Subject: Crop-spraying drone, 50 litres

Hello all,

We spray orchards and rice for growers whose fields are too wet or steep for a tractor. We want a battery quadcopter that carries 50 kg of liquid and hovers fully laden for 8.6 minutes. It should spray up to 16 L/min in total, under the rotors' downwash. We plan to sell 500 a year.

Two people load it, so with battery and an empty tank it may weigh 51.1 kg at most. One person must be able to fold it without tools, to go on a trailer bed 2.5 m long and 1 m wide. It must refuse to start if an arm isn't locked. The filler has to stay below 1 m from the ground, because people pour from canisters. The tank must lift out for washing with the covers left on.

It has to take our existing battery: 68.4 V, 30 Ah, 14.6 kg, 274 mm wide, 120 mm deep and 338 mm high. The pack has a 25 mm guide groove down each side, with a 6.6 mm lock hole in it 236 mm above the base. It lifts out upward, and has its contacts facing down in a channel in its back, 206 mm above the base. The drives are to be of the class rated at 580 N of thrust, so the structure must carry that at each rotor.

It lives outdoors, in rain, sun, dust, fertiliser and pesticide.

We aim for a works cost of 7,000 euros without the battery. The maker is a contract manufacturer of metal and plastic parts. Its moulders get voids in sections much over 4.5 mm, and they have no moulds with unscrewing cores.

Could you send us a layout and your main choices?

Regards,
Head of equipment, spraying services

# The design

## What 50 kg of liquid asks of four rotors

The pieces add up to about 57.7 kg with the battery, against the 51.1 kg asked. I size the lift for the heavier figure: (57.7 + 50) x 9.81 / 4 = 264 N a rotor in hover. A 1.2 m rotor gives about 430 N at 2,800 rpm, so it hovers near 2,200 rpm and keeps a thrust-to-weight ratio of 1.6.

Hover takes about 13.8 kW at 101.1 kg, so 13.8 x (107.7 / 101.1)^1.5 = 15.2 kW here. Less a tenth lost, that is 3,420 W / 230 rad/s = 15 N m a motor, and 24 N m at 2,800 rpm. The motor gives 16 N m lasting and 33 N m peak, so it drives the rotor directly. Hover leaves it only 7%, on an estimated power: the weight must come down, which makes it 14 N m, and the motor's heat be measured.

The structure has a harder case, the 580 N of the brief. With 0.83 m from fold pin to rotor, that is 480 N m at each corner.

## Where tank, battery and arms go

| Choice | Taken | Alternative | Why it loses |
|---|---|---|---|
| Rotors | four, 1.2 m | eight smaller | twice the motors, controllers and hubs, against the cost aim |
| Tank | down through a ladder frame | wholly under the frame | in the 326 x 348 mm opening ahead of the battery, 50 L is 441 mm high; under a frame 517 mm up, that leaves 76 mm for pumps, filter and ground clearance |
| Battery | upright behind the tank | on top of the tank | its top would stand at about 1.16 m, over the filler |
| Folding | sideways, along the body | downward | the arm is 0.83 m long and its hinge 0.51 to 0.59 m up |

The tank is 390 mm wide above the frame and 296 mm below, between rails 326 mm apart. It stands on four load cells, which weigh the liquid.

Rails and end beams are 35 x 65 mm box, with 2 mm walls in the rails and 3 mm in the beams. The arms point 37 degrees from the cross axis, which puts each rotor 0.69 m outside its rail, so a beam takes 402 N m. A rail takes most at the rear load cell, 580 N x 0.74 m = 429 N m. At the holes that is about 50 and 72 MPa, against a yield of 240 MPa.

## Arms that fold past each other

Against the frame's own plane the front arms climb about 9 degrees and the rear arms fall about 9 degrees. Folded, their tubes pass the clips 60 mm above and 60 mm below the rail's middle, so both lie along the same side. A front hinge base is a rear one turned over, so two castings serve four corners.

The arm is a woven carbon tube, 50 x 46 mm. At the socket's mouth, 580 N x 716 mm / 3,480 mm3 = 119 MPa. The cross bolt's holes, 14 mm further in, can treble that at the tube's top and bottom. The supplier's strength figures have to cover it, or the bolt must turn to the sides. If the 12 mm fold pin took the whole 480 N m alone, its bushes, 52 mm apart, would each see 9.2 kN, or 82 MPa of shear in the pin. Bending between bush and cheek governs, at about 400 MPa, so its 420 steel must be ordered hardened.

A hand lever draws an 8 mm pin along hooks in both cheeks of the base. It squeezes a rubber stop by 0.6 mm and ends at dead centre, so play can't grow into rattle. A sprung catch holds the lever. The seated pin presses a switch, and all four switches lie in one loop that must be closed before the motors arm.

## Blades that can be moulded

Eight blades an aircraft is 4,000 a year. Hand-laid carbon would cost labour on every one, so the cost aim decided for moulded glass-filled nylon, which limits the rotors to 2,800 rpm. A solid blade is too thick for these moulders, so each is two shots, a core and a skin.

At 2,800 rpm a 0.28 kg blade with its centre 0.25 m out pulls 6 kN. Beside the moulded-in insert that is 6,000 / (22 x 16) = 17 MPa. The section is a tenth of the chord thick, for stiffness against flutter. The blades pivot on steel bushes between a milled hub and a plate, and fold 97 degrees each way.

## Liquid to the rear rotors

Two bought pumps, 8 L/min each, sit under the tank beside a shared filter. Each feeds a spinning disc 0.41 m below a rear rotor. Hose and cables run inside the rear arms, which keeps them out of the crop. A vent in the cap lets in the 16 L/min that leaves.

## Power through a hinge

Hover draws about 220 A and full thrust 470 A. The battery's floating plug carries 300 A lasting and 700 A briefly. Two copper bars in the tail, 120 mm2 each, split this to the arms, and each arm has its own 120 A plugs. Inside each arm the leads lie in a loose coil that pays out the 70 mm that folding takes. Closed ducts in the rails keep the front leads off bolts and screw tips.

## Pieces, materials and processes

| Pieces | Material | Process | What it asks of the shape |
|---|---|---|---|
| Rails, beams | 6061-T6 | sawn, drilled | straight holes, spacers at cross screws |
| Hinge bases, sockets, levers | A356 | cast, then machined | stock only at bores, hook slots and fork faces |
| Blades and cores | PA6-GF30 | injection moulded in two shots | pips that centre the core |
| Blade hub, plate | 7075-T6 | milled | cut from two sides |
| Motor base, bell | 6061-T6 | turned, then milled | bearing seats true to each other |
| Controller case | A380 | die cast | draft on walls and fins |
| Leg mounts, saddles, guards, atomiser brackets | PA6-GF30 | injection moulded | thin walls with ribs |
| Skids | 6061-T6 tube | bent | one bend radius |
| Tank | HDPE | rotationally moulded | 4 mm wall, rounded corners |
| Filler cap | PP | moulded, thread chased | no unscrewing core needed |
| Covers | ASA | injection moulded | draft, posts for the screws |
| Trays, stays, struts | 5052-H32 | laser cut, bent | 2 mm sheet |

At 500 a year a rotational mould is the cheap way to a 50 L hollow tank. Bought parts include the arm tubes, stators and magnet rings, bearings, pumps, spray motors, valves, connectors, radar, camera and electronic modules. The two circuit boards are made for this aircraft.

## Assembly and service

Frame, hinge bases and shims go together first, then clips, load cells, legs and feet. Motor and controller are wired on the bench and go on the arm as one set. The arms are pinned on, and trays, electronics and atomisers follow. The whole loom is plugged in before the covers close. Tank and battery drop in next, each kept by two sprung bolts that are pulled by hand. Blades come after the electrical test.

An arm's power leads unplug at the bus bars, so an arm can be changed alone.

## Check against the brief

| Target | Verdict |
|---|---|
| 50 kg of liquid | not shown: 51 L to the brim is 2% over, which 0.7% more shrinkage each way would use up; to be measured on the first tank, and the mould enlarged if need be |
| 51.1 kg empty, with battery | missed: about 57.7 kg; 6.6 kg must come out, and what the changes here add, to be found piece by piece; till then the pack is lifted out after folding and loaded apart, leaving 43.1 kg |
| 8.6 min laden hover | missed: 30 Ah / 220 A is 8.2 min to empty, about 6.5 with a fifth kept back. At 51.1 kg empty it would be 30 Ah / 202 A = 8.9 min, and 7.1. Question to the buyer: is that enough, as a tank is sprayed out in 3.1 min? |
| 16 L/min | pumps and discs are rated for it; to be tested |
| 580 N at each rotor | frame worked above, and the pin if hardened; the tube's bolt holes are open; hinge bushes, cast hooks, sockets, motor mount and hub to be tested; the blades don't see it, as at their limit of 2,800 rpm a rotor gives about 430 N |
| Filler under 1 m | met: 0.88 m to the cap's top |
| Trailer bed 2.5 x 1 m | met: about 2.1 m over the folded blades, 0.84 m over open levers |
| One person, no tools | hand levers, about 60 N estimated; to be tested |
| No start with an arm unlocked | met for the latch pins by the switch loop; missed for the catches, as it doesn't sense a catch that hasn't snapped in: each needs its own switch in the loop, whose seat by the keeper and lead into the arm have to be worked out |
| Tank out with covers on | met: its hoses and plugs are outside them |
| Existing battery | met in fit: guides, plug and locks follow the pack; not shown in current: the buyer must say whether it gives 220 A lasting, 470 A at full thrust and 640 A for a moment as all rotors speed up |
| Weather and chemicals | sealed or coated electronics; HDPE and PP in tank, pumps and valves, but nylon hoses, acetal elbows, and a nylon cone and an aluminium barrel at each atomiser; to be tested |
| Moulding limits | met: the cap's thread is chased; round the blade's eye the skin would be 5.7 mm deep, so a narrow rib on the core divides it and leaves about 4.6 mm at most |
| 7,000 euros | not costed; four rotors, shared castings and moulded blades serve it |

Weak spots, all still open:

- **Blades:** flutter is estimated from 3,250 rpm when damp, against 2,800. If the insert loses its bond, the nylon beside it sees about 48 MPa. A still blade under 290 N of lift would see 290 x 315 / 450 mm3 = 200 MPa near its root; spinning relieves that by an amount still to be measured. All three need a test stand. The motor's peak of 33 N m could drive them to 2,800 x √(33 / 24) = 3,280 rpm, where they flutter, so the controllers are capped at 2,800. A blade then lifts about 215 N, which is still 150 MPa unrelieved, against about 110 MPa for damp nylon: the relief has to be worked out, and the root made stronger if it falls short.
- **Folding order:** one side is folded after the other, with the battery in. With only one end folded and the battery out, it can tip. The feet must reach further fore and aft, clear of the folded spray discs; how far has to be worked out.
- **Spray discs:** when folded they hang only about 11 mm above a flat floor. A jolt on the trailer can break them, so the legs must be longer; the filler has 0.12 m to spare.
- **Tail deck:** its lowest vibration is estimated at 51 Hz, close above the rotors' 46.7 Hz at 2,800 rpm. Under a tenth apart is too little on an estimate, so the deck must be made stiffer. How far has to be worked out, as the blades pass at 73 Hz in a laden hover and, as the tank empties, ever slower, down to 73 x √(57.7 / 107.7) = 53 Hz. The deck must come out clear above that whole range.
- **Stopping:** there is no stop button on the aircraft. The remote disarms it. A latching switch in the tail's roof breaks the arm switches' loop, so that the motors can't arm while people fill or fold. It doesn't stop rotors that already turn; whether a stop on the aircraft is wanted too, the buyer has to say.

The lighter pieces, the fold pin's hardening, the catches' switches, the longer legs and feet and the stiffer deck aren't in the model below yet. They hold up its release, as do the arm tube's strength figures, a heat test of the motor, a spin test of the blades, a tipping test and the buyer's answers on hover time, pack current and a stop. The aircraft has still to be costed.

design.py (build123d, millimetres) builds the pieces and their assembly, and ends with product, the parts list, where each made piece names the folder of its shop programs. Its other words: bodies: what moves as one, the first standing still; joins: how the copies of a body hold; joints: a tree, each at 0 in the pose drawn; stops: copies that meet at the end of a range; springs: their two ends; cables: drawn only; order: each copy with the way it comes from, and how far; show: about six seconds of the product at work; slings: cloth or cord fast to two bodies; bends: pressed aside as the other moves; carries: the load of its use; yearly: how many are made in a year; spec: the ratings, loads, sizes and flows of such a product; drives: what moves each axis; tools: tool points with their payload; balances: it walks, flies, swims or balances. Part 1 of 5:

FILE: design.py
"""Folding 50-litre spraying quadcopter. The nose points to -y, the aircraft's left is +x."""
from functools import cache
from math import cos, radians, sin, tan

from build123d import *


CLEAR = {3: 3.4, 4: 4.5, 5: 5.5, 6: 6.6, 8: 9}  # clearance holes of metric screws
PITCH = {3: 0.5, 4: 0.7, 5: 0.8, 6: 1, 8: 1.25, 10: 1.5}
TAPPING, PILOT = 4.2, 3.4  # thread-forming screw and its hole
SIDES = (1, -1)

# Frame: x across, y along the rails, z square to them; it stands nose down
FRAME_Z, FRAME_PITCH = 549, 8.5
RAIL_W, RAIL_H, RAIL_WALL, BEAM_WALL = 35, 65, 2, 3
RAIL_OUT, BEAM_Y = 198, 290
RAIL_X, RAIL_IN, RAIL_TOP, RAIL_END = RAIL_OUT - RAIL_W / 2, RAIL_OUT - RAIL_W, RAIL_H / 2, BEAM_Y + RAIL_W / 2
BOLT_STEP = 36
CORNER_BOLTS = [(RAIL_X, BEAM_Y), (RAIL_X, BEAM_Y - 2 * BOLT_STEP), (RAIL_X - BOLT_STEP, BEAM_Y), (RAIL_X - 2 * BOLT_STEP, BEAM_Y)]
LOOM_Y, LOOM_D = 256, 30  # cable way from each arm through the rail
DUCT, DUCT_Z = (12, 26, 460, 1), -1  # width, height, length and wall of the two cable ducts in each rail
DUCT_XS = [RAIL_X - side * (RAIL_W / 2 - RAIL_WALL - DUCT[0] / 2) for side in SIDES]
CLIP_Y, CLIP_SCREW_Y, CLIP_SCREW_Z = 62, 22, 20
BAR_W, BAR_Y = 16, CLIP_Y + CLIP_SCREW_Y  # bar between tank and battery
CELL_YS, CELL_EAR, CELL_HS, TANK_GAP, PEG_D = (42, -150), 32, (42, 14), 27, 26  # load cells
CUP_DEPTH, CUP_PLAY = 9, 2.5  # the cells' cups take up the tank's shrinkage
SLEEVE_D = 8  # spacers that keep the cross screws from crushing the rails
TRAY_SCREWS = (-75, -25, 25, 75)
GUIDE_Y, GUIDE_Z, GUIDE_SCREWS = 124, (520, 648), (548, 585)  # battery guides, upright
LOCK_BODY, LOCK_SCREW, BOLT_D, BOLT_REACH, BOLT_STROKE = (24, 35, 11), 11.5, 6, 45, 12  # sprung bolts that lock tank and battery
TANK_LOCK, BATTERY_LOCK_Z = (-10, 20), 626
STAY_XS, STAY_W, STAY_SCREW = (53, 133), 14, (-375, 22)  # stays from each beam to its tray
STRUT_X, STRUT_Z = 37, 464  # struts from the rear beam to the radar's lower screws
ELBOW_X, ELBOW_Y, ELBOW_DROP = 216, 104, 26  # hose elbows under the rails

# Arm fold: x along the open arm, y toward the latch, z along the pin
FOLD_AT, FOLD_LEAN, ARM_SWEEP, FOLD = (234, 253), 2, 37.3, 127
ARM_START, ARM_OFFSET, ARM_DROOP, ARM_LENGTH = 40, 29, 10, 798
TUBE_D, TUBE_WALL, TUBE_SPAN = 50, 2, (2, ARM_LENGTH + 38)
CHEEK, WEB, KNUCKLE_R, KNUCKLE_Z, SOCKET_WALL = 7.5, 6, 14, 31.9, 5
STOP_PAD, STOP_Y, STOP_SQUEEZE, CORNER_SHIM = (12, 56, 3), 302, 0.6, 1
PIN_D, BUSH_D, BUSH_FLANGE, DOWEL_PRESS = 12, 14, 1, 0.03
BUSH_SEAT, SPOT_D, PIN_NIP = RAIL_TOP - BUSH_FLANGE - 0.04, 22, 0.4  # the nut draws the cheeks onto the bushes, whose friction keeps a loose arm still
SOCKET_D, SOCKET_END, COLLAR_D, COLLAR_END, TUBE_BOLT = 60, 56, 56, 82, 68
LEVER_AT, LATCH_R, LATCH_D, LEVER_OPEN, LUG_Z = (76, 82), 22, 8, 39, 24
LEVER_BORE, LEVER_LAND, LEVER_RELIEF = 8.1, 12, 9  # the lever rocks a little on a short land in its middle, so that both hooks share the pull
HOOK_DWELL, HOOK_NOSE, HOOK_SWEEP = 8, 10, 70  # the hook's flank: degrees at dead centre, radius and degrees of its lead-in
HOOK_OVERRUN = 3  # degrees that the slot runs on past the seated pin, so that the keeper stops the lever
SWITCH_BODY, SWITCH_PLUNGER, SWITCH_WAY, SWITCH_SCREWS = (26, 7, 8), 2, 115, (6, 16)  # stands at the end of the latch pin's way
CATCH_AT, CATCH_Z, CATCH_T, CATCH_BORE, CATCH_OPEN = (228, 70), -34, 6, 3.1, 16
CATCH_SPRING_X, CATCH_SPRING_Y, KEEPER_X, KEEPER_L = 216, (65, 74.5), 176.6, 16
SPRING_PIP, SPRING_NOTCH = (3.4, 2), 6  # the catch spring's seats: a pip on the lever, a notch in the catch

# Motor pod: x outward along the arm, z up the rotor's axis, origin on the tube's axis
POD_ROLL = {"rear": -2.8, "front": -8.2}
CLAMP_L, SADDLE_L, SADDLE_X, DECK_Z, LUG_BOTTOM, SLIT = 70, 24, -102, 32, -38, 3
MOTOR_SCREW, GUARD_SCREW, PINCH_X, PINCH_Z = (25, 36), (26, 8), 11, -32
CLOCK_D, CLOCK_L, CLOCK_X = 6, 10, 24  # two dowels through deck and tube set the pod's roll
MOTOR_D, RING_Z, BELL_TOP, VANES = 152, (51, 89), 99, 12
STATOR_D, STATOR_BORE, STATOR_Z, SLOTS, MAGNETS = 138, 92, (57, 82), 36, 42
SHAFT_D, BEARING_D, BEARING_W, BEARING_ZS, RETAINER_T, RETAINER_R = 20, 42, 12, (41, 73), 3, 5.5  # sealed 6004 bearings with C3 play
HUB_TOP, HUB_W, HUB_L, HUB_SCREW, BLADE_PIVOT, BLADE_T, PLATE_T = 108, 38, 122, (11, 22), 42, 16, 6
HUB_BOSS, HUB_POCKET = (43, 32), (10, 20, 12.5)  # the boss's corners stop the folding blades
WASHER_T, BLADE_FLOAT = 0.5, 0.4  # the end float takes the root's scatter and swelling, so that the screw clamps the bush and never the blade
BLADE_Z, BLADE_FOLD, BLADES_STOWED = HUB_TOP + BLADE_FLOAT + WASHER_T + BLADE_T / 2, 97, (-85, 85)
# Blade stations: radius, leading edge (y, z), trailing edge (y, z), thickness
BLADE = [(48, 18.2, 0, -18.2, 0, 13.2), (64, 18.6, 0.3, -19, -0.4, 13), (82, 20, 2.2, -28, -4.5, 11.2), (105, 23, 5, -43, -9, 9.6), (135, 27, 8, -49, -15, 9), (175, 30, 9.5, -52, -19.5, 8.8),
         (230, 31, 9.5, -52, -17, 8.6), (300, 29, 8, -49, -12.5, 8.2), (370, 27, 7, -43.5, -8.5, 7.5), (440, 24.5, 5.9, -37.5, -5.7, 6.5), (500, 22, 5, -32, -4, 5.4),
         (545, 20.3, 4.5, -27.7, -2.9, 4.4), (580, 18.9, 4.2, -24.3, -2.1, 3.5), (603, 18, 4, -22, -1.6, 3)]  # a tenth of the chord thick, so that it doesn't flutter below 3,200 rpm
CAMBER, FLAT_CHORD, SHANK_END, ROOT_D, INSERT_D, BLADE_BORE, DAMPER = 0.075, 29.2, 100, 40, 18, 12, (24, 2.5)
# A blade pulls 3.7 kN in a hover and 6 kN at 2,800 rpm: 30 and 48 MPa beside the insert if it has lost its bond, a third of that while it holds
CORE_T, CORE_SHARE, CORE_NOSE, CORE_TAIL, CORE_RING, CORE_WEB, CORE_PIP = 4.4, 0.46, 3, 2.4, 27, 34, (6, 3)  # the blade's first shot
CORE_RIB = (15.4, 16.7, 5.5)  # radii and half height of a rib that divides the skin round the eye, which would be 5.7 deep
CORE_STATIONS, PIP_STATIONS, GATE_STUB = BLADE[:-2], [BLADE[k] for k in (5, 7, 9, 10)], 0.1
ESC_X, ESC_W, ESC_Z, ESC_FIN_TOP, ESC_FINS, ESC_WALL, ESC_PORT, PORT_D = (-144, -82), 112, (36.2, 63), 78, 13, 2.5, -127, 24
LID_T, ESC_GASKET_T, LID_SPOTS, POTTING_Z = 3, 1.5, {(-145.3, 16): (-1, 0), (-138, 50): (-1, 1), (-88, 50): (1, 1), (-86.5, 26): (1, 0)}, 53  # each screw, and the way from its boss into the wall
LEAD_D, SIGNAL_D, LEAD_Y, SIGNAL_X, PHASE_YS, PHASE_Z, PHASE_NOTCH = 6.5, 4, 5.5, -7, (-14, 0, 14), 41.7, (20, 11)  # 8 AWG leads and their ways
PHASE_X, SUPPLY_Y, SUPPLY_Z, POST_D, POST_THREAD = -104, 16, 52, 8, 5.3  # the controller's five M4 terminals
LUG, PACK_LUG, LUG_RISE = (10, 1.5, 7, 8, 17), (15, 3, 12, 10, 24), 0.3  # cable lugs: palm's width and thickness, barrel's diameter, start and end
GUARD_TOP, GUARD_BOTTOM, GUARD_WALL, DRAIN_X = 48, -40.5, 2.5, 52

# Atomiser, in the pod's coordinates
STALK_X, STALK_D, STALK_Z, STALK_BOLTS, STALK_SEATS, SPRAYER_Z = -4, 28, (-64, -200), (-78, -191), (17.05, 17.1), -214
# Below the stalk, heights count from the top of the barrel
BARREL_D, BARREL_L, SPRAY_MOTOR_Z, DISC_D, DISC_Z = 52, 35, (7, -33), 92, (-68, -81)
HEAD_SEAT, CONE_SEAT, BARREL_SHOULDER, BARREL_FLOOR, HEAD_RIM = 49.8, 45.4, -12, -45.5, -11.7
SPRAY_MOTOR_D, CONE_RING, RING_GROOVE, WEEP_D, DRAIN_Z = 38, (43, 1.5), (43.5, -44.2, -42.2), 3, 18
SHELL_SCREWS, HEAD_SCREW, CONE_SCREW = (55, 180, 305), (27.85, -6), (25.95, -38.5)  # uneven, so that head and cone fit one way only
DISC_VANES, DISC_BUSH_D = 24, 6
INLET_Z, VALVE_X, FEED_X, FEED_Z = -50, 37, 28, (42, 116)
INLET_D, INLET_BORE, INLET_BEAD = 8, 6.5, 0.15  # the valve's spigot in the cone
FEED_STUD_D, FEED_STUD_Z, BARB, PLUG_DEPTH, PLUG_HOLES = 6, 90, 0.35, 7, (11, 9)

# Landing gear, in the frame's coordinates
LEG_D, LEG_BEND, LEG_SPLAY, LEG_KNEE = 28, 62, 10.2, -134  # bend radius
TUBE_THIN = 1.5  # wall of the legs, braces and stalks
MOUNT_T, MOUNT_DEPTH, MOUNT_SCREW, LEG_SEAT = 4, 72, 32, LEG_D + 0.5
LIMITER_D, LIMITER_FLANGE = 9, 1.6
FOOT_D, FOOT_L = 34, 26
SKID = [(-390, -376), (-380, None), (-264, None), (-161, -422), (117, -467), (202, None), (327, None), (364, -409)]  # (y, z); None lies on the ground
BRACE_D, BRACE_ZS, BRACE_START, TEE_LEAN = 22, (-297, -298), 54, 9.6
TEE_SCREWS, TEE_GAP = [(27.5, 18), (23.5, -7.5), (43.5, 0)], 0.2
TEE_CROSS, TEE_RIB_AT, TEE_RIBS = 76, (31.5, 4), {172: 15.8, 283: 17.5, 52: 16.5}  # ribs between the screws: direction and length

# Tank, upright. Facets of its left half: three corners, or a point and a normal
TANK_WALL, TANK_HALF, TANK_LOWER_HALF, TANK_FRONT, TANK_BACK = 4, 195, 148, -181, 50
TANK_UPPER = [
    ((0, -247, 751), (0, -0.45, 1)), ((0, -247, 751), (0, -1, 0.36)), ((0, -283, 652), (0, -1, -0.3)),
    ((63, -247, 751), (91, -275, 675), (TANK_HALF, -171, 717)), ((91, -275, 675), (104, -104, 0)), ((TANK_HALF, 0, 700), (1, 0, 0)),
    ((165, -140, 799), (TANK_HALF, -140, 767), (TANK_HALF, -86, 801)), ((73, -73, 826), (0.19, 0.07, 1)),
    ((0, 66, 700), (0, 1, 0)), ((0, 66, 788), (0, 1, 1)), ((160, 66, 700), (1, 2, 0)), ((TANK_HALF, 0, 790), (1, 0, 1)),
]
SUMP = [(-238, 660), (-238, 460), (TANK_FRONT, 410), (TANK_FRONT, 152), (-172, 141), (10, 192), (TANK_BACK, 232), (TANK_BACK, 660)]  # (y, z)
SUMP_CORNER = (TANK_LOWER_HALF, -204)
CHANNEL, LEDGE = [(31, 805), (78, 830)], (156, -18, 650)
PANEL_YS, SIDE_STEPS, STEP = (-158, -32), [(420, 420), (240, 298), (214, 272)], 1.2  # panels and ribs as steps that draw from the mould
FRONT_STEPS, METER_BAY = (335, 292, 250, 207), (78, 200, 480, 12)
NECK_AT, NECK_LEAN, NECK_D, NECK_H, NECK_SEAT, MOUTH_D = (115, -30, 813), 10.5, 156, 48, 10, 130
NECK_PITCH, THREAD_DEPTH, THREAD_CREST, THREAD_FLANK, THREAD_PLAY = 8, 2.6, 2.6, 15, 0.3  # coarse trapezoidal thread
NECK_THREAD, CAP_THREAD = (27, 39), (27, 39, 47)  # a turn and a half under a plain pilot; the cap's has a relief above it
CAP_D, CAP_H, CAP_LUGS, CAP_LUG_AT = 182, 33, 8, 12
OUTLET_Y, OUTLET_D, OUTLET_Z = -112, 44, 136
PUMP_Y, PUMP_Z, PUMP_PAD, PUMP_EAR, FILTER_Z = -50, 131, (132, 160), 27, 118
TANK_BOSS, TANK_LUG, LUG_GAP = (13, 8), (24, 11.5), 2  # welded on outside the wall; the lugs hang clear under the locks' bolts
METER_Z, METER_EAR, METER_T, LEVEL_AT, SWITCH_HOLE = 336, (33, 20), 22, (120, 174), 16

# Covers, upright; outlines are of the left half
COVER_WALL, TRAY_T = 2.8, 2
NOSE_PLAN = [(83, -498), (145, -438), (180, -416), (203, -398), (210, -330)]
SEAM_Z, SEAM_FALL = 525, 0.22
HOOD_BACK = [(211, -178), (186, -203), (148, -243), (112, -268), (90, -289)]
HOOD_ROWS = {  # y: the roof's creases (x, z), from the channel out to the shoulder
    -505: [(74, 533), (77, 534), (82, 534), (146, 495), (178, 475), (216, 438)],
    -420: [(68, 577), (74, 581), (88, 580), (146, 550), (180, 529), (216, 494)],
    -330: [(62, 611), (71, 618), (100, 615), (147, 589), (183, 570), (216, 544)],
    -250: [(57, 631), (69, 639), (115, 635), (148, 604), (185, 588), (216, 561)],
    -170: [(53, 644), (67, 652), (130, 648), (152, 612), (187, 596), (216, 565)],
}
HOOD_EDGE = [(-364, 504), (-352, 512), (-350, 538), (-300, 548), (-226, 558), (-220, 537), (-160, 547)]
CHIN_RINGS = {436: [(81, -475), (139, -424), (174, -402), (200, -378), (205, -330), (205, -300)],
              428: [(81, -462), (128, -418), (132, -400), (134, -378), (136, -330), (136, -300)],
              386: [(70, -403), (78, -396), (79, -385), (80, -370), (80, -330), (80, -300)]}
CHIN_EDGE, CHIN_BACK = [(-364, 470), (-341, 470), (-338, 445)], -324
HOOD_POSTS, CHIN_POSTS = [(84, -438, 542), (170, -378, 526)], [(142, -392), (152, -350)]
CAMERA_AT, CAMERA_W = (0, -477, 448), 100
TAIL_PLAN = [(73, 412), (119, 396), (177, 392), (207, 370), (209, 165), (196, 149), (139, 149), (139, 222)]
TAIL_ROOF = [(42, 682), (49, 688), (70, 688), (118, 669), (182, 666), (216, 640)]
TAIL_EDGE = [(140, 606), (194, 609), (201, 634), (245, 639), (300, 645), (350, 648), (354, 548)]
TAIL_POSTS, ANTENNA_AT = [(118, 366), (150, 335)], (165, 262)
SERVICE_AT, SERVICE_UP, SERVICE_D, SERVICE_L = (166, 200, 666.75), (3, 0, 64), 16, 22  # service switch, square to the tail's roof between two creases
RADAR_W, RADAR_Y, RADAR_Z = 104, (394, 424), (455, 564)

# Battery, trays and boards
BATTERY_HALF, BATTERY_Y, BATTERY_Z, BATTERY_LIFT, PLUG_Z, BLADE_Y = 137, (97, 217), (390, 715), 340, 596, 210
TRAY_R, TRAY_HALF, CAMERA_Y = 2.5, 92, -454
POWER_BOARD, POWER_BOARD_Y, POWER_BOARD_HOLES = (190, 48), 361, (89, 18)
SIGNAL_BOARD, SIGNAL_BOARD_Y, SIGNAL_BOARD_HOLES = (130, 56), -412, (60, 23)
BOARD_T, STANDOFF = 2, 6
BLADE_XS, PLUG_PIN_X = (10, 19, 28), 2.5  # three contacts a pole, and the pins of the pack's CAN line
BUS_Y, BUS_XS, BUS_YS, BUS_H, BUS_WALL, BUS_BAR, BUS_BAR_X = 323, (-105, 136), (-18, 10.2), 23.5, 2.4, (99, 15, 8), 52.5  # the bus bars and their tub
BUS_EARS, BUS_LID_SCREWS, BUS_LID_T, FUSE_PITCH, FUSE_TAB, INSERT_OD = [(-111, 3), (112, 17)], [(-107.5, -13), (114, -14)], 2, 30, 0.8, 7
BULLET_D, BULLET_PIN, BULLET_XS = 9.5, (5.7, 14), (8, 20, 28, 40)  # the arms' plugs: start, the two genders' faces, end
PACK_LEAD_D, PACK_LEAD_XS, ROTOR_LEAD_XS, FEED_LEAD_D, FEED_LEAD_X = 11, (11, 28.5), (44.5, 57.5, 70.5, 83.5), 5, 96.5
MODULES = {"flight": ((0, -348), (76, 56, 22)), "converter": ((96, -352), (56, 44, 22)), "radio": ((-96, -352), (56, 44, 16)), "supply": ((98, -389), (52, 20, 16))}  # centre and size
CAMERA_SCREWS, RADAR_SCREWS = [(-26, 448), (26, 448)], [(x, z) for x in (-STRUT_X, STRUT_X) for z in (STRUT_Z, 553)]

# Sockets of the boards: place from the board's middle and number of pins
# The pack's voltage has plugs of its own kinds, and so have the flight controller and the 12 V inlet; plugs that can be swapped carry the same voltage on the same pins
POWER_SOCKETS = {name: (x, -14, pins) for name, x, pins in (
    ("left lock", 79, 2), ("left atomiser", 65, 2), ("left valve", 51, 4), ("left pump", 39, 4), ("converter", 29, 2), ("flight supply", 20, 2), ("flow meter", 10, 4),
    ("battery", -1, 4), ("radar", -12, 4), ("trunk", -25, 8), ("right pump", -39, 4), ("right valve", -51, 4), ("right atomiser", -65, 2), ("right lock", -79, 2))}
POWER_FEEDS, FEED_HOLE, SOCKET_PEGS = [(side * 56, 15) for side in SIDES], 3.75, (6.17, -2.3, 3)  # the pegs' holes are those of a Molex Mega-Fit header
TRUNK_PINS = "{0} GND CANH CANL LEFT_VALVE RIGHT_VALVE LOCK_REAR GND"  # the same on both boards, for a pin-to-pin lead; first its 12 V
SIGNAL_SOCKETS = {"converter": (47, 19, 4), "flight inputs": (21, 19, 6), "flight outputs": (2, 19, 8), "trunk": (-20, 19, 8), "radio": (-44, 19, 6),
                  "left lock": (49, -19, 2), "left cell": (36, -19, 4), "front cell": (22, -19, 4), "camera": (0, -19, 6), "level": (-20, -19, 3), "right cell": (-35, -19, 4), "right lock": (-49, -19, 2)}


# ---------------------------------------------------------------- Features that many pieces use
ADD, CUT, KEEP = Mode.ADD, Mode.SUBTRACT, Mode.INTERSECT
UP, DOWN = (0, 0, 1), (0, 0, -1)
SIDE = Plane.YZ  # sketch (y, z), heights along x
FRONT = Plane.XZ  # sketch (x, z), heights along -y


def at(point, up=UP):
    """A place whose z axis points along up."""
    return Plane(point, z_dir=up).location


def both(half):
    """An outline that is symmetric about its second axis, from its right half."""
    return [*half, *((-p[0], *p[1:]) for p in half[::-1] if p[0])]


def oblong(x0, x1, y0, y1):
    return [(x0, y0), (x1, y0), (x1, y1), (x0, y1)]


def polar(radius, angle, centre=(0, 0)):
    return centre[0] + radius * cos(radians(angle)), centre[1] + radius * sin(radians(angle))


def inset(points, by):
    """The outline with every side moved in."""
    ring = [Vector(*p[:2]) for p in points]
    hand = 1 if sum(a.cross(b).Z for a, b in zip(ring, ring[1:] + ring[:1])) > 0 else -1
    normals = [Vector(0, 0, hand).cross(b - a).normalized() for a, b in zip(ring, ring[1:] + ring[:1])]
    moved = [p + (m + n) * (by / (1 + m.dot(n))) for p, m, n in zip(ring, normals[-1:] + normals, normals)]
    return [(p.X, p.Y) for p in moved]


def outline(points, plane=Plane.XY):
    """A sketch of straight sides; a third number rounds that corner."""
    with BuildSketch(plane) as sketch:
        with BuildLine():
            Polyline(*(p[:2] for p in points), close=True)
        make_face()
        for x, y, radius in (p for p in points if len(p) > 2 and p[2]):
            fillet(sketch.vertices().sort_by_distance((x, y, 0))[0], radius)
    return sketch.sketch


def prism(points, z0, z1, plane=Plane.XY, mode=ADD):
    """Extrudes an outline between two heights of its plane."""
    extrude(outline(points, plane.offset(z0)), z1 - z0, dir=plane.z_dir, mode=mode)


def ruled(rings, mode=ADD):
    """A ruled loft through closed rings of corners."""
    add(Solid.make_loft([Wire.make_polygon(ring) for ring in rings], ruled=True), mode=mode)


def drafted(points, z0, z1, draft, plane=Plane.XY, mode=ADD):
    """Extrudes an outline from z0 to z1, narrowing by the draft angle."""
    far = inset(points, abs(z1 - z0) * tan(radians(draft)))
    ruled([[plane.from_local_coords((*p[:2], z)) for p in ring] for ring, z in ((points, z0), (far, z1))], mode)


def turned(profile, place=Location(), mode=ADD):
    """Revolves a profile of (radius, height) about the z axis of a place."""
    plane = Plane(place)
    revolve(outline(profile, Plane(plane.origin, plane.x_dir, -plane.y_dir)), Axis(plane.origin, plane.z_dir), mode=mode)


def boss(d, z0, z1, place=Location(), draft=0, mode=ADD):
    """A round of diameter d at z0 that narrows toward z1 by the draft angle."""
    turned([(0, z0), (d / 2, z0), (d / 2 - abs(z1 - z0) * tan(radians(draft)), z1), (0, z1)], place, mode)


def drilled(holes):
    """Cuts holes (entry, direction, diameter, depth). A fifth item makes it a tapped hole, whose core is drilled three pitches on."""
    for entry, along, d, depth, *tapped in holes:
        core, end = (d - PITCH[d], depth + 3 * PITCH[d]) if tapped else (d, depth)
        steps = [(d / 2, depth), (core / 2, depth)] if tapped else []
        turned([(0, 0), (d / 2, 0), *steps, (core / 2, end), (0, end + 0.3 * core)], at(entry, along), CUT)


def handed(holes, hand, axis=1):
    """The holes of a piece's mirror image, where hand is -1."""
    flip = lambda v: tuple(c * hand if k == axis else c for k, c in enumerate(v))
    return [(flip(entry), flip(along), *rest) for entry, along, *rest in holes]


def faceted(facets, inside, wall=0):
    """A convex body, symmetric about YZ, cut back to each facet (three corners, or a point and its normal) less the wall."""
    with BuildPart() as body:
        with Locations(inside):
            Box(1400, 1400, 1400)
        for a, *rest in facets:
            a = Vector(a)
            normal = (Vector(rest[0]) if len(rest) == 1 else (Vector(rest[0]) - a).cross(Vector(rest[1]) - a)).normalized()
            normal *= 1 if normal.dot(a - Vector(inside)) > 0 else -1
            a -= normal * wall
            for side in SIDES[: 1 + (abs(normal.X) > 1e-6)]:
                split(bisect_by=Plane((side * a.X, a.Y, a.Z), z_dir=(side * normal.X, normal.Y, normal.Z)), keep=Keep.BOTTOM)
    return body.part


# ---------------------------------------------------------------- Standard parts
@cache
def make_screw(standard, d, length):
    """ISO 4762 cap, ISO 7380 button, ISO 10642 countersunk or thread-forming pan head screw."""
    r, tip = d / 2, 0.12 * d
    cap = {3: 2.75, 4: 3.5, 5: 4.25, 6: 5}.get(d, d)
    head, top = {
        "ISO4762": ([(r, 0), (cap, 0), (cap, 0.9 * d), (0.9 * cap, d)], d),
        "ISO7380": ([(r, 0), (0.95 * d, 0), (0.95 * d, 0.08 * d), (0.86 * d, 0.22 * d), (0.4 * d, 0.55 * d)], 0.55 * d),
        "ISO10642": ([(r, -0.62 * d), (1.12 * d, 0)], 0),
        "TAPPING": ([(r, 0), (0.95 * d, 0), (0.95 * d, 0.48 * d), (0.62 * d, 0.83 * d)], 0.83 * d),
    }[standard]
    point = [(0.1 * d, -length), (r, 0.8 * d - length)] if standard == "TAPPING" else [(r - tip, -length), (r, tip - length)]
    with BuildPart() as screw:
        turned([(0, -length), *point, *head, (0, top)])
        with BuildSketch(Plane.XY.offset(top)):
            RegularPolygon((0.45 if standard == "ISO4762" else 0.33) * d, 6)
        extrude(amount=-0.4 * d, mode=CUT)
    return screw.part


@cache
def make_nut(d, plain=False):
    """ISO 10511 nylon-insert nut, or a plain ISO 4032 one."""
    flats, hexagon, height = {4: (7, 3.2, 5), 5: (8, 4.7, 6.2), 6: (10, 5.2, 7), 10: (16, 8.4, 11.4)}[d]
    with BuildPart() as nut:
        with BuildSketch():
            RegularPolygon(flats / 2, 6, major_radius=False)
        extrude(amount=hexagon)
        if not plain:
            boss(0.94 * flats, hexagon, height, draft=20)
        boss(d, 0, height, mode=CUT)
    return nut.part


@cache
def make_dowel(d, length):
    """ISO 2338 or ISO 8734 pin."""
    with BuildPart() as pin:
        boss(d, 0, length)
        chamfer(pin.edges().filter_by(GeomType.CIRCLE), d / 10)
    return pin.part


def make_o_ring(bore, cord):
    with BuildPart() as ring:
        Torus((bore + cord) / 2, cord / 2)
    return ring.part


def make_grommet(hole, bore, panel, barb, rim=2.5, squeeze=0.1):
    """Rubber grommet; the panel lies between z = 0 and its thickness, and the barb is pushed through it."""
    neck, flange = hole / 2 + squeeze, hole / 2 + rim
    with BuildPart() as grommet:
        turned([(bore / 2, -2), (hole / 2 - 0.2, -2), (hole / 2 + barb, 0), (neck, 0), (neck, panel), (flange, panel), (flange, panel + 2, 1), (bore / 2, panel + 2)])
    return grommet.part


@cache
def make_sleeve(outside, bore, length):
    """A washer, spacer or ring, standing on z = 0."""
    with BuildPart() as sleeve:
        turned(oblong(bore / 2, outside / 2, 0, length))
    return sleeve.part


# ---------------------------------------------------------------- Frame
FRAME = Pos(0, 0, FRAME_Z) * Rot(FRAME_PITCH, 0, 0)
HINGE = Pos(*FOLD_AT) * Rot(FOLD_LEAN, 0, 0) * Rot(0, 0, ARM_SWEEP)  # the rear left one, in the frame
ARM = Pos(ARM_START, ARM_OFFSET, 0) * Rot(0, ARM_DROOP, 0)  # the tube's axis, in the hinge


def on(place, *point):
    """A point of a place, in the coordinates that the place stands in."""
    return tuple((place * Pos(*point)).position)


def way(place, *direction):
    return tuple(Vector(on(place, *direction)) - place.position)


GUIDE_HOLES = [on(FRAME.inverse(), 0, GUIDE_Y, z)[1:] for z in GUIDE_SCREWS]
CLIP_HOLES = [(end * CLIP_Y + dy * CLIP_SCREW_Y, dz * CLIP_SCREW_Z) for end in SIDES for dy in SIDES for dz in SIDES]
CROSS_SCREWS = CLIP_HOLES + GUIDE_HOLES
RAIL_HOLES = [
    *(((0, end * y, RAIL_TOP), DOWN, CLEAR[6], RAIL_H) for end in SIDES for _, y in CORNER_BOLTS[:2]),
    *(((RAIL_W / 2, y, z), (-1, 0, 0), d, depth) for y, z in CROSS_SCREWS for d, depth in ((CLEAR[5], RAIL_W), (SLEEVE_D + 0.2, 4))),
    *(((RAIL_W / 2, end * LOOM_Y, 0), (-1, 0, 0), LOOM_D, RAIL_W) for end in SIDES),
    *(((0, y + s * CELL_EAR, RAIL_TOP), DOWN, PILOT, 4) for y in CELL_YS for s in SIDES),
    ((0, ELBOW_Y, -RAIL_TOP), UP, PILOT, 4),
    ((RAIL_W / 2, *TANK_LOCK), (-1, 0, 0), BOLT_D + 0.5, RAIL_W),
    *(((RAIL_W / 2, TANK_LOCK[0] + s * LOCK_SCREW, TANK_LOCK[1]), (-1, 0, 0), PILOT, 4) for s in SIDES),
]
BEAM_HOLES = [
    *(((side * x, 0, RAIL_TOP), DOWN, CLEAR[6], RAIL_H) for side in SIDES for x, _ in CORNER_BOLTS[2:]),
    *(((x, 0, RAIL_TOP), DOWN, PILOT, 5) for x in TRAY_SCREWS),
    *(((side * 40, -RAIL_W / 2, 0), (0, 1, 0), PILOT, 5) for side in SIDES),
    *(((side * x, RAIL_W / 2, -STAY_SCREW[1]), (0, -1, 0), PILOT, 5) for side in SIDES for x in (*STAY_XS, STRUT_X)),
]
BAR_HOLES = [((side * RAIL_IN, 0, s * CLIP_SCREW_Z), (-side, 0, 0), 5, 16) for side in SIDES for s in SIDES]
GUIDE_TAPS = [
    *(((0, 0, z - GUIDE_Z[0]), (-1, 0, 0), 5, 9, "tapped") for z in GUIDE_SCREWS),
    ((0, 0, BATTERY_LOCK_Z - GUIDE_Z[0]), (-1, 0, 0), BOLT_D + 0.5, 34),
    *(((0, 0, BATTERY_LOCK_Z - GUIDE_Z[0] + s * LOCK_SCREW), (-1, 0, 0), PILOT, 8) for s in SIDES),
]


def box_section(plane, wall):
    with BuildSketch(plane) as section:
        RectangleRounded(RAIL_W, RAIL_H, wall + 1)
        RectangleRounded(RAIL_W - 2 * wall, RAIL_H - 2 * wall, 1, mode=CUT)
    return section.sketch


def make_side_rail(hand=1):
    with BuildPart() as rail:
        extrude(box_section(FRONT, RAIL_WALL), RAIL_END, both=True)
        drilled(handed(RAIL_HOLES, hand, 0))
    return rail.part


def make_cable_duct():
    """Keeps the leads from the rail's bolts, screw tips and lock; the front rotor's power has the inner one, signals and converters the outer."""
    width, height, length, wall = DUCT
    with BuildPart() as duct:
        with BuildSketch(FRONT):
            RectangleRounded(width, height, wall + 0.5)
            RectangleRounded(width - 2 * wall, height - 2 * wall, 0.5, mode=CUT)
        extrude(amount=length / 2, both=True)
    return duct.part


def make_end_beam():
    with BuildPart() as beam:
        extrude(box_section(SIDE, BEAM_WALL), RAIL_IN, both=True)
        drilled(BEAM_HOLES)
    return beam.part


def bar_section():
    """A hollow profile with two screw ports."""
    with BuildSketch(SIDE) as section:
        RectangleRounded(BAR_W, RAIL_H, 3)
        RectangleRounded(BAR_W - 4, 2 * CLIP_SCREW_Z - 8, 3, mode=CUT)
        with Locations((0, RAIL_TOP - 5.25), (0, 5.25 - RAIL_TOP)):
            RectangleRounded(BAR_W - 4, 6.5, 1.5, mode=CUT)
        with Locations((0, CLIP_SCREW_Z), (0, -CLIP_SCREW_Z)):
            Circle((5 - PITCH[5]) / 2, mode=CUT)
    return section.sketch


def make_bay_bar():
    with BuildPart() as bar:
        extrude(bar_section(), RAIL_IN, both=True)
        drilled(BAR_HOLES)
    return bar.part


def guide_section():
    """Its back lies on the rail, its tongue runs in the battery's groove."""
    with BuildSketch() as section:
        add(outline([(0, -20, 1), (0, 20, 1), (-25, 20, 2), (-25, 12), (-33, 12, 2), (-33, -12, 2), (-25, -12), (-25, -20, 2)]))
        add(outline([(-6, -17, 2), (-6, 17, 2), (-22, 17, 1), (-22, 9), (-30, 9, 1), (-30, -9, 1), (-22, -9), (-22, -17, 1)]), mode=CUT)
    return section.sketch


def make_battery_guide():
    with BuildPart() as guide:
        extrude(guide_section(), GUIDE_Z[1] - GUIDE_Z[0])
        drilled(GUIDE_TAPS)
    return guide.part


def make_lock_housing():
    """Case of a sprung bolt; z points away from its seat."""
    width, height, depth = LOCK_BODY
    with BuildPart() as housing:
        prism([(*p, 2) for p in oblong(-width / 2, width / 2, -height / 2, height / 2)], 0, depth)
        boss(BOLT_D + 0.1, 0, depth, mode=CUT)
        for side in SIDES:
            boss(CLEAR[4], 0, depth, Pos(0, side * LOCK_SCREW), mode=CUT)
            boss(9, 3, depth, Pos(0, side * LOCK_SCREW), mode=CUT)
    return housing.part


def make_lock_bolt():
    """Pulled by its knob; a quarter turn holds it open, so that both hands are free to lift."""
    r, depth = BOLT_D / 2, LOCK_BODY[2]
    with BuildPart() as bolt:
        turned([(0, -BOLT_REACH), (r - 1, -BOLT_REACH), (r, 1.5 - BOLT_REACH), (r, depth), (5, depth), (5, depth + 4), (7, depth + 6), (7, depth + 9, 1), (0, depth + 9)])
    return bolt.part


# ---------------------------------------------------------------- Arm fold
CHEEK_TOP, WEB_OUT = RAIL_TOP + CHEEK, RAIL_OUT + WEB
LATCH_AT = (LEVER_AT[0] - LATCH_R, LEVER_AT[1])
SWITCH_AT, SWITCH_ROW = polar(LATCH_D / 2, SWITCH_WAY, LATCH_AT), SWITCH_PLUNGER + SWITCH_BODY[1] / 2
SWITCH_SPOTS = [polar(reach, SWITCH_WAY + 90, polar(SWITCH_ROW, SWITCH_WAY, SWITCH_AT)) for reach in SWITCH_SCREWS]
BASE_HOLES = [
    *(((x, y, CHEEK_TOP), DOWN, CLEAR[6], 2 * CHEEK_TOP) for x, y in CORNER_BOLTS),
    (on(HINGE, 0, 0, CHEEK_TOP + 1), way(HINGE, *DOWN), PIN_D, 2 * CHEEK_TOP + 2),
    *((on(HINGE, *spot, CHEEK_TOP), way(HINGE, *DOWN), CLEAR[3], CHEEK + 1) for spot in SWITCH_SPOTS),
]


@cache
def hinge_base_form(stock=0):
    """An H: the inner cheeks grip rail and beam, the outer ones carry the pin and the latch hooks. The stock is milled off the fork's faces."""
    beam_side, tail = BEAM_Y - RAIL_W / 2, CORNER_BOLTS[1][1] - 9
    inner = [(98, beam_side, 6), (140, beam_side), (RAIL_IN, 250), (RAIL_IN, tail, 6), (WEB_OUT, tail), (WEB_OUT, RAIL_END + 4), (98, RAIL_END + 4, 6)]
    outer = [(-43, -3), (-12, -KNUCKLE_R, 10), (42, -KNUCKLE_R, 4), (42, 52, 10), (49, 70), (58, 76), (63, 71.5, 1), (73, 74, 4), (73, 93, 6), (64, 103, 8), (48, 101, 8), (9, 66)]
    pockets = [[(-14, 14), (8, 18), (8, 46)], [(14, 14), (36, 24), (36, 58), (14, 52)], [(17, -8), (36, -8), (36, 17), (17, 8)]]
    with BuildPart() as form:
        prism(oblong(RAIL_OUT, WEB_OUT, tail, RAIL_END + 4), -RAIL_TOP - CORNER_SHIM, RAIL_TOP)
        for side in SIDES:
            prism(inner, side * RAIL_TOP - CORNER_SHIM * (side < 0), side * CHEEK_TOP)
            with BuildPart(mode=ADD):
                extrude(outline(outer, Plane(HINGE).offset(side * RAIL_TOP)), side * CHEEK, dir=UP)
                split(bisect_by=SIDE.offset(RAIL_OUT))
            if stock:
                with BuildPart(mode=ADD):
                    extrude(outline(outer, Plane(HINGE).offset(side * RAIL_TOP)), -side * stock, dir=UP)
                    split(bisect_by=SIDE.offset(WEB_OUT))
            for pocket in pockets:
                extrude(outline([(*p, 2.5) for p in pocket], Plane(HINGE).offset(side * (CHEEK_TOP - 2))), side * 3, dir=UP, mode=CUT)
        boss(LOOM_D, -1, WEB + 1, at((RAIL_OUT, LOOM_Y, 0), (1, 0, 0)), mode=CUT)
    return form.part


def shim(start, bolts):
    """Rail and beam each have their own, picked by feeler gauge from 0.3 to 1.5 thick, so that the cheeks clamp both without bending; the middle one is drawn."""
    half = RAIL_W / 2 - 3
    with BuildPart() as strip:
        prism([(*p, 2) for p in oblong(start, 2 * BOLT_STEP + 8, -half, half)], 0, CORNER_SHIM)
        for x in bolts:
            boss(7, 0, CORNER_SHIM, Pos(x, 0), mode=CUT)
    return strip.part


def make_corner_shim():
    """Under the rail; x runs along it from the corner bolt."""
    return shim(3 - RAIL_W / 2, (0, 2 * BOLT_STEP))


def make_beam_shim():
    return shim(RAIL_W / 2 + 2, (BOLT_STEP, 2 * BOLT_STEP))


def make_stop_pad():
    """The heel's seat. The latch squeezes it with about 2 kN, so that the arm lies hard on its hooks whatever the castings' scatter and the wear."""
    length, height, thick = STOP_PAD
    with BuildPart() as pad:
        prism([(*p, 2) for p in oblong(-length / 2, length / 2, -height / 2, height / 2)], 0, thick)
    return pad.part


def hook_slot():
    """The latch pin's way. The hook's flank gathers an arm that is 5 degrees short, draws it home, and ends at dead centre; the play lies on the side that carries no load."""
    inner, outer, dwell, end = LATCH_R - LATCH_D / 2 - 0.02, LATCH_R + LATCH_D / 2 + 0.18, 180 + HOOK_DWELL, 180 - HOOK_OVERRUN
    nose = polar(inner - HOOK_NOSE, dwell, LEVER_AT)
    seat, knee, tip = polar(inner, end, LEVER_AT), polar(inner, dwell, LEVER_AT), polar(HOOK_NOSE, dwell + HOOK_SWEEP, nose)
    back, mouth = polar(outer, end, LEVER_AT), polar(outer, 180 + LEVER_OPEN + 2 * HOOK_DWELL, LEVER_AT)
    with BuildSketch() as slot:
        with BuildLine():
            RadiusArc(seat, knee, -inner)
            RadiusArc(knee, tip, -HOOK_NOSE)
            TangentArc(tip, mouth, tangent=polar(1, dwell + HOOK_SWEEP + 90))
            RadiusArc(mouth, back, outer)
            TangentArc(back, seat, tangent=polar(1, end - 90))
        make_face()
    return slot.sketch


def make_arm_switch():
    """The seated latch pin presses its plunger 0.6 past the click. It opens within the lever's first 2.5 degrees, while the pin has 5.5 more at dead centre."""
    length, width, height = SWITCH_BODY
    with BuildPart() as switch:
        prism([(*p, 1) for p in oblong(SWITCH_PLUNGER, SWITCH_PLUNGER + width, -4, length - 4)], -height / 2, height / 2)
        turned([(0, 0), (0.8, 0), (1.5, 0.7), (1.5, SWITCH_PLUNGER), (0, SWITCH_PLUNGER)], SIDE.location)
        for y in SWITCH_SCREWS:
            boss(3, -height / 2, height / 2, Pos(SWITCH_ROW, y), mode=CUT)
    return switch.part


def make_hinge_base(hand=1):
    with BuildPart() as base:
        add(hinge_base_form())
        extrude(HINGE * hook_slot(), CHEEK_TOP + 1, both=True, mode=CUT)
        drilled(BASE_HOLES)
        if hand < 0:
            mirror(about=Plane.YZ, mode=Mode.REPLACE)
    return base.part


ALONG_ARM = ARM * Rot(0, 90, 0)
SOCKET_HOLES = [
    ((0, 0, KNUCKLE_Z), DOWN, BUSH_D, 2 * KNUCKLE_Z),
    ((*LEVER_AT, KNUCKLE_Z), DOWN, LATCH_D - DOWEL_PRESS, 2 * KNUCKLE_Z),
    (on(ARM, TUBE_BOLT, 0, 31), way(ARM, *DOWN), CLEAR[5], 62),
]
SOCKET_ROOM = [(-30, -13), (-6, 11), (36, 11), (36, 53), (-30, 53)]
SOCKET_WINDOW = [(13, -10, 3), (38, -10, 3), (38, -2, 1), (34, 7, 1), (13, 7, 3)]
SOCKET_SEAT = TUBE_D + 0.2
SOCKET_BORE = [(0, -12), (18, -12), (18, TUBE_SPAN[0]), (SOCKET_SEAT / 2, TUBE_SPAN[0]), (SOCKET_SEAT / 2, COLLAR_END - 1), (SOCKET_SEAT / 2 + 1, COLLAR_END), (0, COLLAR_END)]

@cache
def arm_socket_form():
    """The knuckle turns between the base's cheeks; its heel lies on the stop pad when the arm is open."""
    sweep = radians(ARM_SWEEP)
    heel = lambda y: ((WEB_OUT + STOP_PAD[2] - STOP_SQUEEZE - FOLD_AT[0] + y * sin(sweep)) / cos(sweep), y)
    x, y = LEVER_AT
    with BuildPart() as socket:
        prism([(-KNUCKLE_R, -KNUCKLE_R, KNUCKLE_R), (44, -KNUCKLE_R, 3), (44, 60), heel(60), heel(32), (-KNUCKLE_R, 29)], -KNUCKLE_Z, KNUCKLE_Z)
        turned([(0, -3), (SOCKET_D / 2, -3), (SOCKET_D / 2, SOCKET_END), (COLLAR_D / 2, SOCKET_END + 2), (COLLAR_D / 2, COLLAR_END - 1), (COLLAR_D / 2 - 1, COLLAR_END), (0, COLLAR_END)], ALONG_ARM)
        for side in SIDES:
            prism([(43, ARM_OFFSET - 2), (x + 24, ARM_OFFSET - 2), (x + 9, y + 9, 8), (x - 9, y + 9, 8), (x - 9, 60), (43, 60)], side * LUG_Z, side * KNUCKLE_Z)
        prism([(43, ARM_OFFSET - 2), (x + 18, ARM_OFFSET - 2), (x + 18, 48), (43, 48)], 8, LUG_Z)  # web under the upper lug
        prism(oblong(TUBE_BOLT - 14, TUBE_BOLT + 8, -7, 7), -31, 31, Plane(ARM))  # seats of the cross bolt
        prism([(-31, -11), (-26.5, -9), (-26.5, 9), (-31, 11)], SOCKET_END - 12, SOCKET_END - 3, Plane(ARM * SIDE.location), CUT)  # spanner flat
        prism(SOCKET_ROOM, SOCKET_WALL - KNUCKLE_Z, KNUCKLE_Z - SOCKET_WALL, mode=CUT)
        prism(SOCKET_WINDOW, -KNUCKLE_Z - 1, KNUCKLE_Z + 1, mode=CUT)
    return socket.part


def make_arm_socket(hand=1):
    with BuildPart() as socket:
        add(arm_socket_form())
        turned(SOCKET_BORE, ALONG_ARM, CUT)
        for side in SIDES:  # seats of the bushes' flanges
            boss(SPOT_D, side * BUSH_SEAT, side * (KNUCKLE_Z + 1), mode=CUT)
        drilled(SOCKET_HOLES)
        if hand < 0:
            mirror(about=Plane.XZ, mode=Mode.REPLACE)
    return socket.part


LEVER_PLAN = [(45, 73, 8.9), (86, 73, 4), (86, 84), (92, 84, 5), (124, 65, 10), (194, 65), (198, 62), (250, 62, 2), (250, 76, 4), (126, 76, 10), (96, 91, 8), (45, 91, 8.9)]
LEVER_SEATS = [((*LATCH_AT, LUG_Z), DOWN, LATCH_D - DOWEL_PRESS, 2 * LUG_Z), ((*CATCH_AT, CATCH_Z + 10), DOWN, 2.98, 20)]
LEVER_HOLES = [
    *(((*LEVER_AT, side * LUG_Z), (0, 0, -side), LEVER_RELIEF, LUG_Z - LEVER_LAND / 2) for side in SIDES),
    ((*LEVER_AT, LUG_Z), DOWN, LEVER_BORE, 2 * LUG_Z),
    *LEVER_SEATS,
]


def make_latch_lever(hand=1, holes=LEVER_HOLES):
    """It follows the drooping tube; the catch rocks in the window at its tip."""
    root, z = LUG_Z - 0.4, CATCH_Z
    side = [(40, -root), (100, -root), (135, -27), (194, z - 4), (200, z - 10), (255, z - 10), (255, z + 10), (200, z + 10), (194, z + 12), (140, -7), (100, root), (40, root)]
    with BuildPart() as lever:
        prism(LEVER_PLAN, -60, 30)
        prism(side, -100, -50, FRONT, KEEP)
        prism([(158, -24.5, 2.4), (182, -29, 2.4), (183, -24, 2.4), (159, -19.5, 2.4)], -100, -50, FRONT, CUT)
        prism([(203.5, 80), (203.5, CATCH_SPRING_Y[0]), (222, CATCH_SPRING_Y[0]), (222, 55), (236.3, 55), (236.3, 80)], z - CATCH_T / 2 - 0.3, z + CATCH_T / 2 + 0.3, mode=CUT)
        boss(SPRING_PIP[0], 0, SPRING_PIP[1], at((CATCH_SPRING_X, CATCH_SPRING_Y[0], z), (0, 1, 0)), draft=10)
        drilled(holes)
        if hand < 0:
            mirror(about=Plane.XZ, mode=Mode.REPLACE)
    return lever.part


CATCH_SEAT, CATCH_TAIL = (CATCH_SPRING_X - CATCH_AT[0], CATCH_SPRING_Y[1] - CATCH_AT[1]), 3
CATCH_NOTCH = [(CATCH_SEAT[0] + side * SPRING_NOTCH / 2, y) for side, y in ((-1, CATCH_TAIL), (-1, CATCH_SEAT[1]), (1, CATCH_SEAT[1]), (1, CATCH_TAIL))]
CATCH_PLAN = [(-21, CATCH_TAIL, 1), *CATCH_NOTCH, (-5.5, CATCH_TAIL, 2), (-4.5, -3.5, 2), (2.5, -6, 2), (2.5, -11.1), (-0.2, -11.1), (-0.2, -11.8), (3, -14.6, 1), (5.75, -13.6, 1), (5.75, -6), (8.25, 3), (8.25, 5.5), (5, 7, 2), (-8, 12, 4), (-21, 13, 2)]


def make_catch():
    """A rocker: the thumb presses its tail against the spring, and its barb leaves the keeper. The tail stands 7 proud of the lever, and is still proud when the barb is free; the barb drops in with 0.8 to spare."""
    with BuildPart() as catch:
        prism(CATCH_PLAN, -CATCH_T / 2, CATCH_T / 2)
        boss(CATCH_BORE, -CATCH_T, CATCH_T, mode=CUT)
    return catch.part


def make_catch_spring():
    return make_sleeve(5, 4, CATCH_SPRING_Y[1] - CATCH_SPRING_Y[0])


def keeper_section():
    """An omega that is bonded to the arm tube."""
    with BuildSketch(SIDE) as section:
        Circle(TUBE_D / 2 + 2.1)
        add(outline([(20, -7.5), (33, -7.5, 1.5), (33, 7.5, 1.5), (20, 7.5)]))
        add(outline(oblong(15, 40, -15, 15)), mode=KEEP)
        Circle(TUBE_D / 2 + 0.1, mode=CUT)
        add(outline([(20, -5.5), (30.7, -5.5, 0.5), (30.7, 5.5, 0.5), (20, 5.5)]), mode=CUT)
    return section.sketch


def make_keeper():
    with BuildPart() as keeper:
        extrude(keeper_section(), KEEPER_L)
    return keeper.part


PIN_GRIP = 2 * CHEEK_TOP + 0.1
PIN_FLATS, PIN_RELIEF = 17, 3  # DIN 76 relief of the M10 thread
PIN_SHOULDER = PIN_NIP - PIN_GRIP
PIN_PROFILE = [(0, 4), (9, 4), (10, 3), (10, 0), (PIN_D / 2 - 0.02, 0), (PIN_D / 2 - 0.02, PIN_SHOULDER + 0.5), (PIN_D / 2 - 0.52, PIN_SHOULDER), (3.85, PIN_SHOULDER), (3.85, PIN_SHOULDER - PIN_RELIEF),
               (5, PIN_SHOULDER - PIN_RELIEF), (5, -PIN_GRIP - 13), (4, -PIN_GRIP - 14), (0, -PIN_GRIP - 14)]


def make_hinge_pin():
    with BuildPart() as pin:
        turned(PIN_PROFILE)
        for side in SIDES:  # spanner flats
            prism(oblong(side * PIN_FLATS / 2, side * 12, -10, 10), 0, 5, mode=CUT)
    return pin.part


def make_hinge_bush():
    """Flanged polymer plain bearing, 12 x 14 x 12."""
    with BuildPart() as bush:
        turned([(PIN_D / 2 + 0.02, BUSH_FLANGE), (10, BUSH_FLANGE), (10, 0), (BUSH_D / 2 + 0.025, 0), (BUSH_D / 2 + 0.025, BUSH_FLANGE - 12), (PIN_D / 2 + 0.02, BUSH_FLANGE - 12)])
    return bush.part


def make_arm_tube(roll):
    """Woven carbon tube, with the cross bolt's holes; the dowels' holes and the way up to the motor controller stand at its pod's roll."""
    pod = Pos(ARM_LENGTH, 0, 0) * Rot(roll, 0, 0)
    with BuildPart() as tube:
        turned(oblong(TUBE_D / 2 - TUBE_WALL, TUBE_D / 2, *TUBE_SPAN), Rot(0, 90, 0))
        boss(CLEAR[5], -TUBE_D, TUBE_D, Pos(TUBE_BOLT, 0), mode=CUT)
        boss(PORT_D, 0, TUBE_D, pod * Pos(ESC_PORT, 0), mode=CUT)
        for side in SIDES:
            boss(CLOCK_D + 0.05, 0, TUBE_D, pod * Pos(side * CLOCK_X, 0), mode=CUT)
    return tube.part


STOWED = on(HINGE * Rot(0, 0, -FOLD) * ARM, (FOLD_AT[1] + CLIP_Y - ARM_START) / cos(radians(ARM_DROOP + FOLD_LEAN)), 0, 0)
CLIP_SEAT = (round(STOWED[0]) - RAIL_OUT, round(STOWED[2]))
CLIP_T, CLIP_FLANGE, CLIP_SLOT_ENDS, CLIP_SLOT_TIPS = 20, 4, {1: 92, -1: -40}, {1: 12, -1: 22.2}
CLIP_MOUTH, PAD_AT, PAD = [(-1, 25.8), (30, 25.8), (30, -26), (-1, -26)], (16.5, -29.5), (10, 16, 7.5)  # the pad stands 3 mm into the tube's way out, and holds the arm at 1 g
CLIP_SCREWS = [at((0, dy * CLIP_SCREW_Y, dz * CLIP_SCREW_Z), (1, 0, 0)) for dy in SIDES for dz in SIDES]


def clip_profile():
    x, z = CLIP_SEAT
    return outline([(1, 30), (10, 30), (34, z + 44, 40), (x + 6, z + 33, 2), (x + 6, z + 23), (x + 25, z - 22, 1), (x + 25, z - 35, 2), (x - 28, z - 35, 28), (12, -30), (1, -30)], FRONT)


def clip_slots(end):
    """The two slots that leave three ribs, from above (1) or below (-1)."""
    x, z = CLIP_SEAT
    with BuildPart() as slots:
        for side in SIDES:
            drafted(oblong(CLIP_FLANGE + 0.4, x + CLIP_SLOT_TIPS[end], side * 1, side * 7.4), z + CLIP_SLOT_ENDS[end], z + 1.5 * end, 0.55)
        wall = [polar(29.3, angle, (x, 0)) for angle in range(180, 80, -15)]
        keep = wall + ([(x + 20, 29.3)] if end > 0 else [(x + 8, 29.3), (x + 11, 31.8), (x + 24, 31.8)])
        prism([(u, z + end * v) for u, v in [(0, 0), *keep, (keep[-1][0], 99), (0, 99)]], -20, 20, FRONT, KEEP)
    return slots.part


def make_stowage_clip():
    """The folded arm snaps into its jaws, whose faces flare to take the tube at a slant."""
    flare, (x, z) = tan(radians(ARM_DROOP + FOLD_LEAN + 1)) * CLIP_T / 2, CLIP_SEAT
    with BuildPart() as clip:
        for side in SIDES:
            ruled([[(u, y, v) for u, v in oblong(0, CLIP_FLANGE + grow, -31 - grow, 31 + grow)] for y, grow in ((0, 0.19), (side * (CLIP_SCREW_Y + 7), -0.11))])
        fillet([edge for edge in clip.edges() if abs(edge.center().Y) > CLIP_SCREW_Y and edge.length < CLIP_FLANGE + 1], 3.5)
        extrude(clip_profile(), CLIP_T / 2, both=True, taper=0.6)
        r = TUBE_D / 2 + 0.7
        turned([(0, -CLIP_T / 2), (r + flare, -CLIP_T / 2), (r + 0.05, 0), (r + flare, CLIP_T / 2), (0, CLIP_T / 2)], at((x, 0, z), (0, 1, 0)), CUT)
        for side in SIDES:  # the mouth
            ruled([[(x + u, y, z + v + grow * (1 if v > 0 else -1)) for u, v in CLIP_MOUTH] for y, grow in ((0, 0), (side * CLIP_T / 2, flare))], CUT)
            drafted(oblong(x + PAD_AT[0] - PAD[0] / 2 - 0.1, x + PAD_AT[0] + PAD[0] / 2 + 0.1, z + PAD_AT[1] - 0.1, z), side * CLIP_T / 2, 0, 0.55, FRONT, CUT)  # seat of the pad
        for end in SIDES:
            add(clip_slots(end), mode=CUT)
        for screw in CLIP_SCREWS:
            boss(CLEAR[5] + 0.1, 0, CLIP_FLANGE + 1, screw, draft=0.6, mode=CUT)
    return clip.part


def make_clip_pad():
    """The rubber lip that the tube is pressed over."""
    with BuildPart() as pad:
        prism([(*p, 1.5) for p in oblong(-PAD[0] / 2, PAD[0] / 2, -PAD[1] / 2, PAD[1] / 2)], 0, PAD[2])
    return pad.part


# ---------------------------------------------------------------- Motor mount
def clamp_section(bridge=0):
    """A slit ring with a deck on top and two lugs below; the extrusion has a bridge across the slit."""
    with BuildSketch(SIDE) as section:
        Circle(TUBE_D / 2 + 3)
        add(outline(both([(19, 10), (19, DECK_Z - 6, 2), (42, DECK_Z - 6, 1), (42, DECK_Z, 1)])))
        add(outline(both([(13.5, LUG_BOTTOM, 1), (13.5, -20)])))
        Circle(TUBE_D / 2, mode=CUT)
        add(outline(oblong(-SLIT / 2, SLIT / 2, LUG_BOTTOM + bridge, 0)), mode=CUT)
    return section.sketch


def pinch_holes(x):
    return [((x, 13.5, PINCH_Z), (0, -1, 0), CLEAR[4], 12), ((x, -13.5, PINCH_Z), (0, 1, 0), 4, 13.5, "tapped")]


def corners(x, y):
    return [(i * x, j * y) for i in SIDES for j in SIDES]


CLAMP_HOLES = [
    *(((x, y, DECK_Z), DOWN, CLEAR[5], 6) for x, y in corners(*MOTOR_SCREW)),
    *(hole for side in SIDES for hole in pinch_holes(side * PINCH_X)),
    *(((x, y, LUG_BOTTOM), UP, 4, 9, "tapped") for x, y in corners(*GUARD_SCREW)),
    *(((side * CLOCK_X, 0, DECK_Z), DOWN, CLOCK_D - DOWEL_PRESS, 8) for side in SIDES),
]
SADDLE_T = 4
SADDLE_HOLES = [*(((0, side * MOTOR_SCREW[1], DECK_Z), DOWN, CLEAR[5], SADDLE_T) for side in SIDES), ((0, SLIT / 2 + SADDLE_T + 0.1, PINCH_Z - 0.5), (0, -1, 0), CLEAR[4], 2 * SADDLE_T + SLIT + 0.2)]


def make_motor_clamp():
    with BuildPart() as clamp:
        extrude(clamp_section(), CLAMP_L / 2, both=True)
        drilled(CLAMP_HOLES)
    return clamp.part


def make_controller_saddle(holes=SADDLE_HOLES):
    """A moulded slit ring; each wing of its deck stands on two struts."""
    r, under = TUBE_D / 2, DECK_Z - SADDLE_T
    with BuildPart() as saddle:
        for side in SIDES:
            end = side * SADDLE_L / 2
            boss(TUBE_D + 7, 0, end, SIDE.location, draft=1)
            drafted(oblong(-SLIT / 2 - SADDLE_T - 0.1, SLIT / 2 + SADDLE_T + 0.1, LUG_BOTTOM + 0.3, -r), 0, end, 0.55, SIDE)
            for hand in SIDES:
                drafted(oblong(hand * 14, hand * 43, under - 0.1, DECK_Z), 0, end, 0.55, SIDE)
                drafted(oblong(hand * 25, hand * 28, 6, under + 1), 0, end, 1, SIDE)
                drafted(oblong(hand * 14.2, hand * 17.2, 20, under + 1), 0, end, 1, SIDE)
        for side in SIDES:
            boss(TUBE_D, 0, side * SADDLE_L / 2, SIDE.location, draft=-0.8, mode=CUT)
            drafted(oblong(-SLIT / 2 - 0.1, SLIT / 2 + 0.1, LUG_BOTTOM - 1, 0), side * SADDLE_L / 2, 0, 0.55, SIDE, CUT)
        drilled(holes)
    return saddle.part


# ---------------------------------------------------------------- Rotor motor
BASE_TOP, LOWER_SEAT, CARRIER_TOP = BEARING_ZS[1] + BEARING_W, BEARING_ZS[0] + BEARING_W, STATOR_Z[0] + 13
MOTOR_BASE_OUTSIDE = [(50, DECK_Z), (50, DECK_Z + 9), (27, DECK_Z + 9), (27, STATOR_Z[0] - 2), (48.5, STATOR_Z[0] - 2), (48.5, STATOR_Z[0]), (STATOR_BORE / 2 - 0.02, STATOR_Z[0]),
                      (STATOR_BORE / 2 - 0.02, CARRIER_TOP - 1), (STATOR_BORE / 2 - 1.02, CARRIER_TOP), (26, CARRIER_TOP), (26, BASE_TOP)]
SEAT_D = BEARING_D - 0.02  # N7, with retaining compound; the thrust and the weight hold the rings on their shoulders
MOTOR_BASE_INSIDE = [(SEAT_D / 2 + 0.6, BASE_TOP), (SEAT_D / 2, BASE_TOP - 0.6), (SEAT_D / 2, BEARING_ZS[1]), (18, BEARING_ZS[1]), (18, LOWER_SEAT), (SEAT_D / 2, LOWER_SEAT),
                     (SEAT_D / 2, DECK_Z + 0.6), (SEAT_D / 2 + 0.6, DECK_Z)]
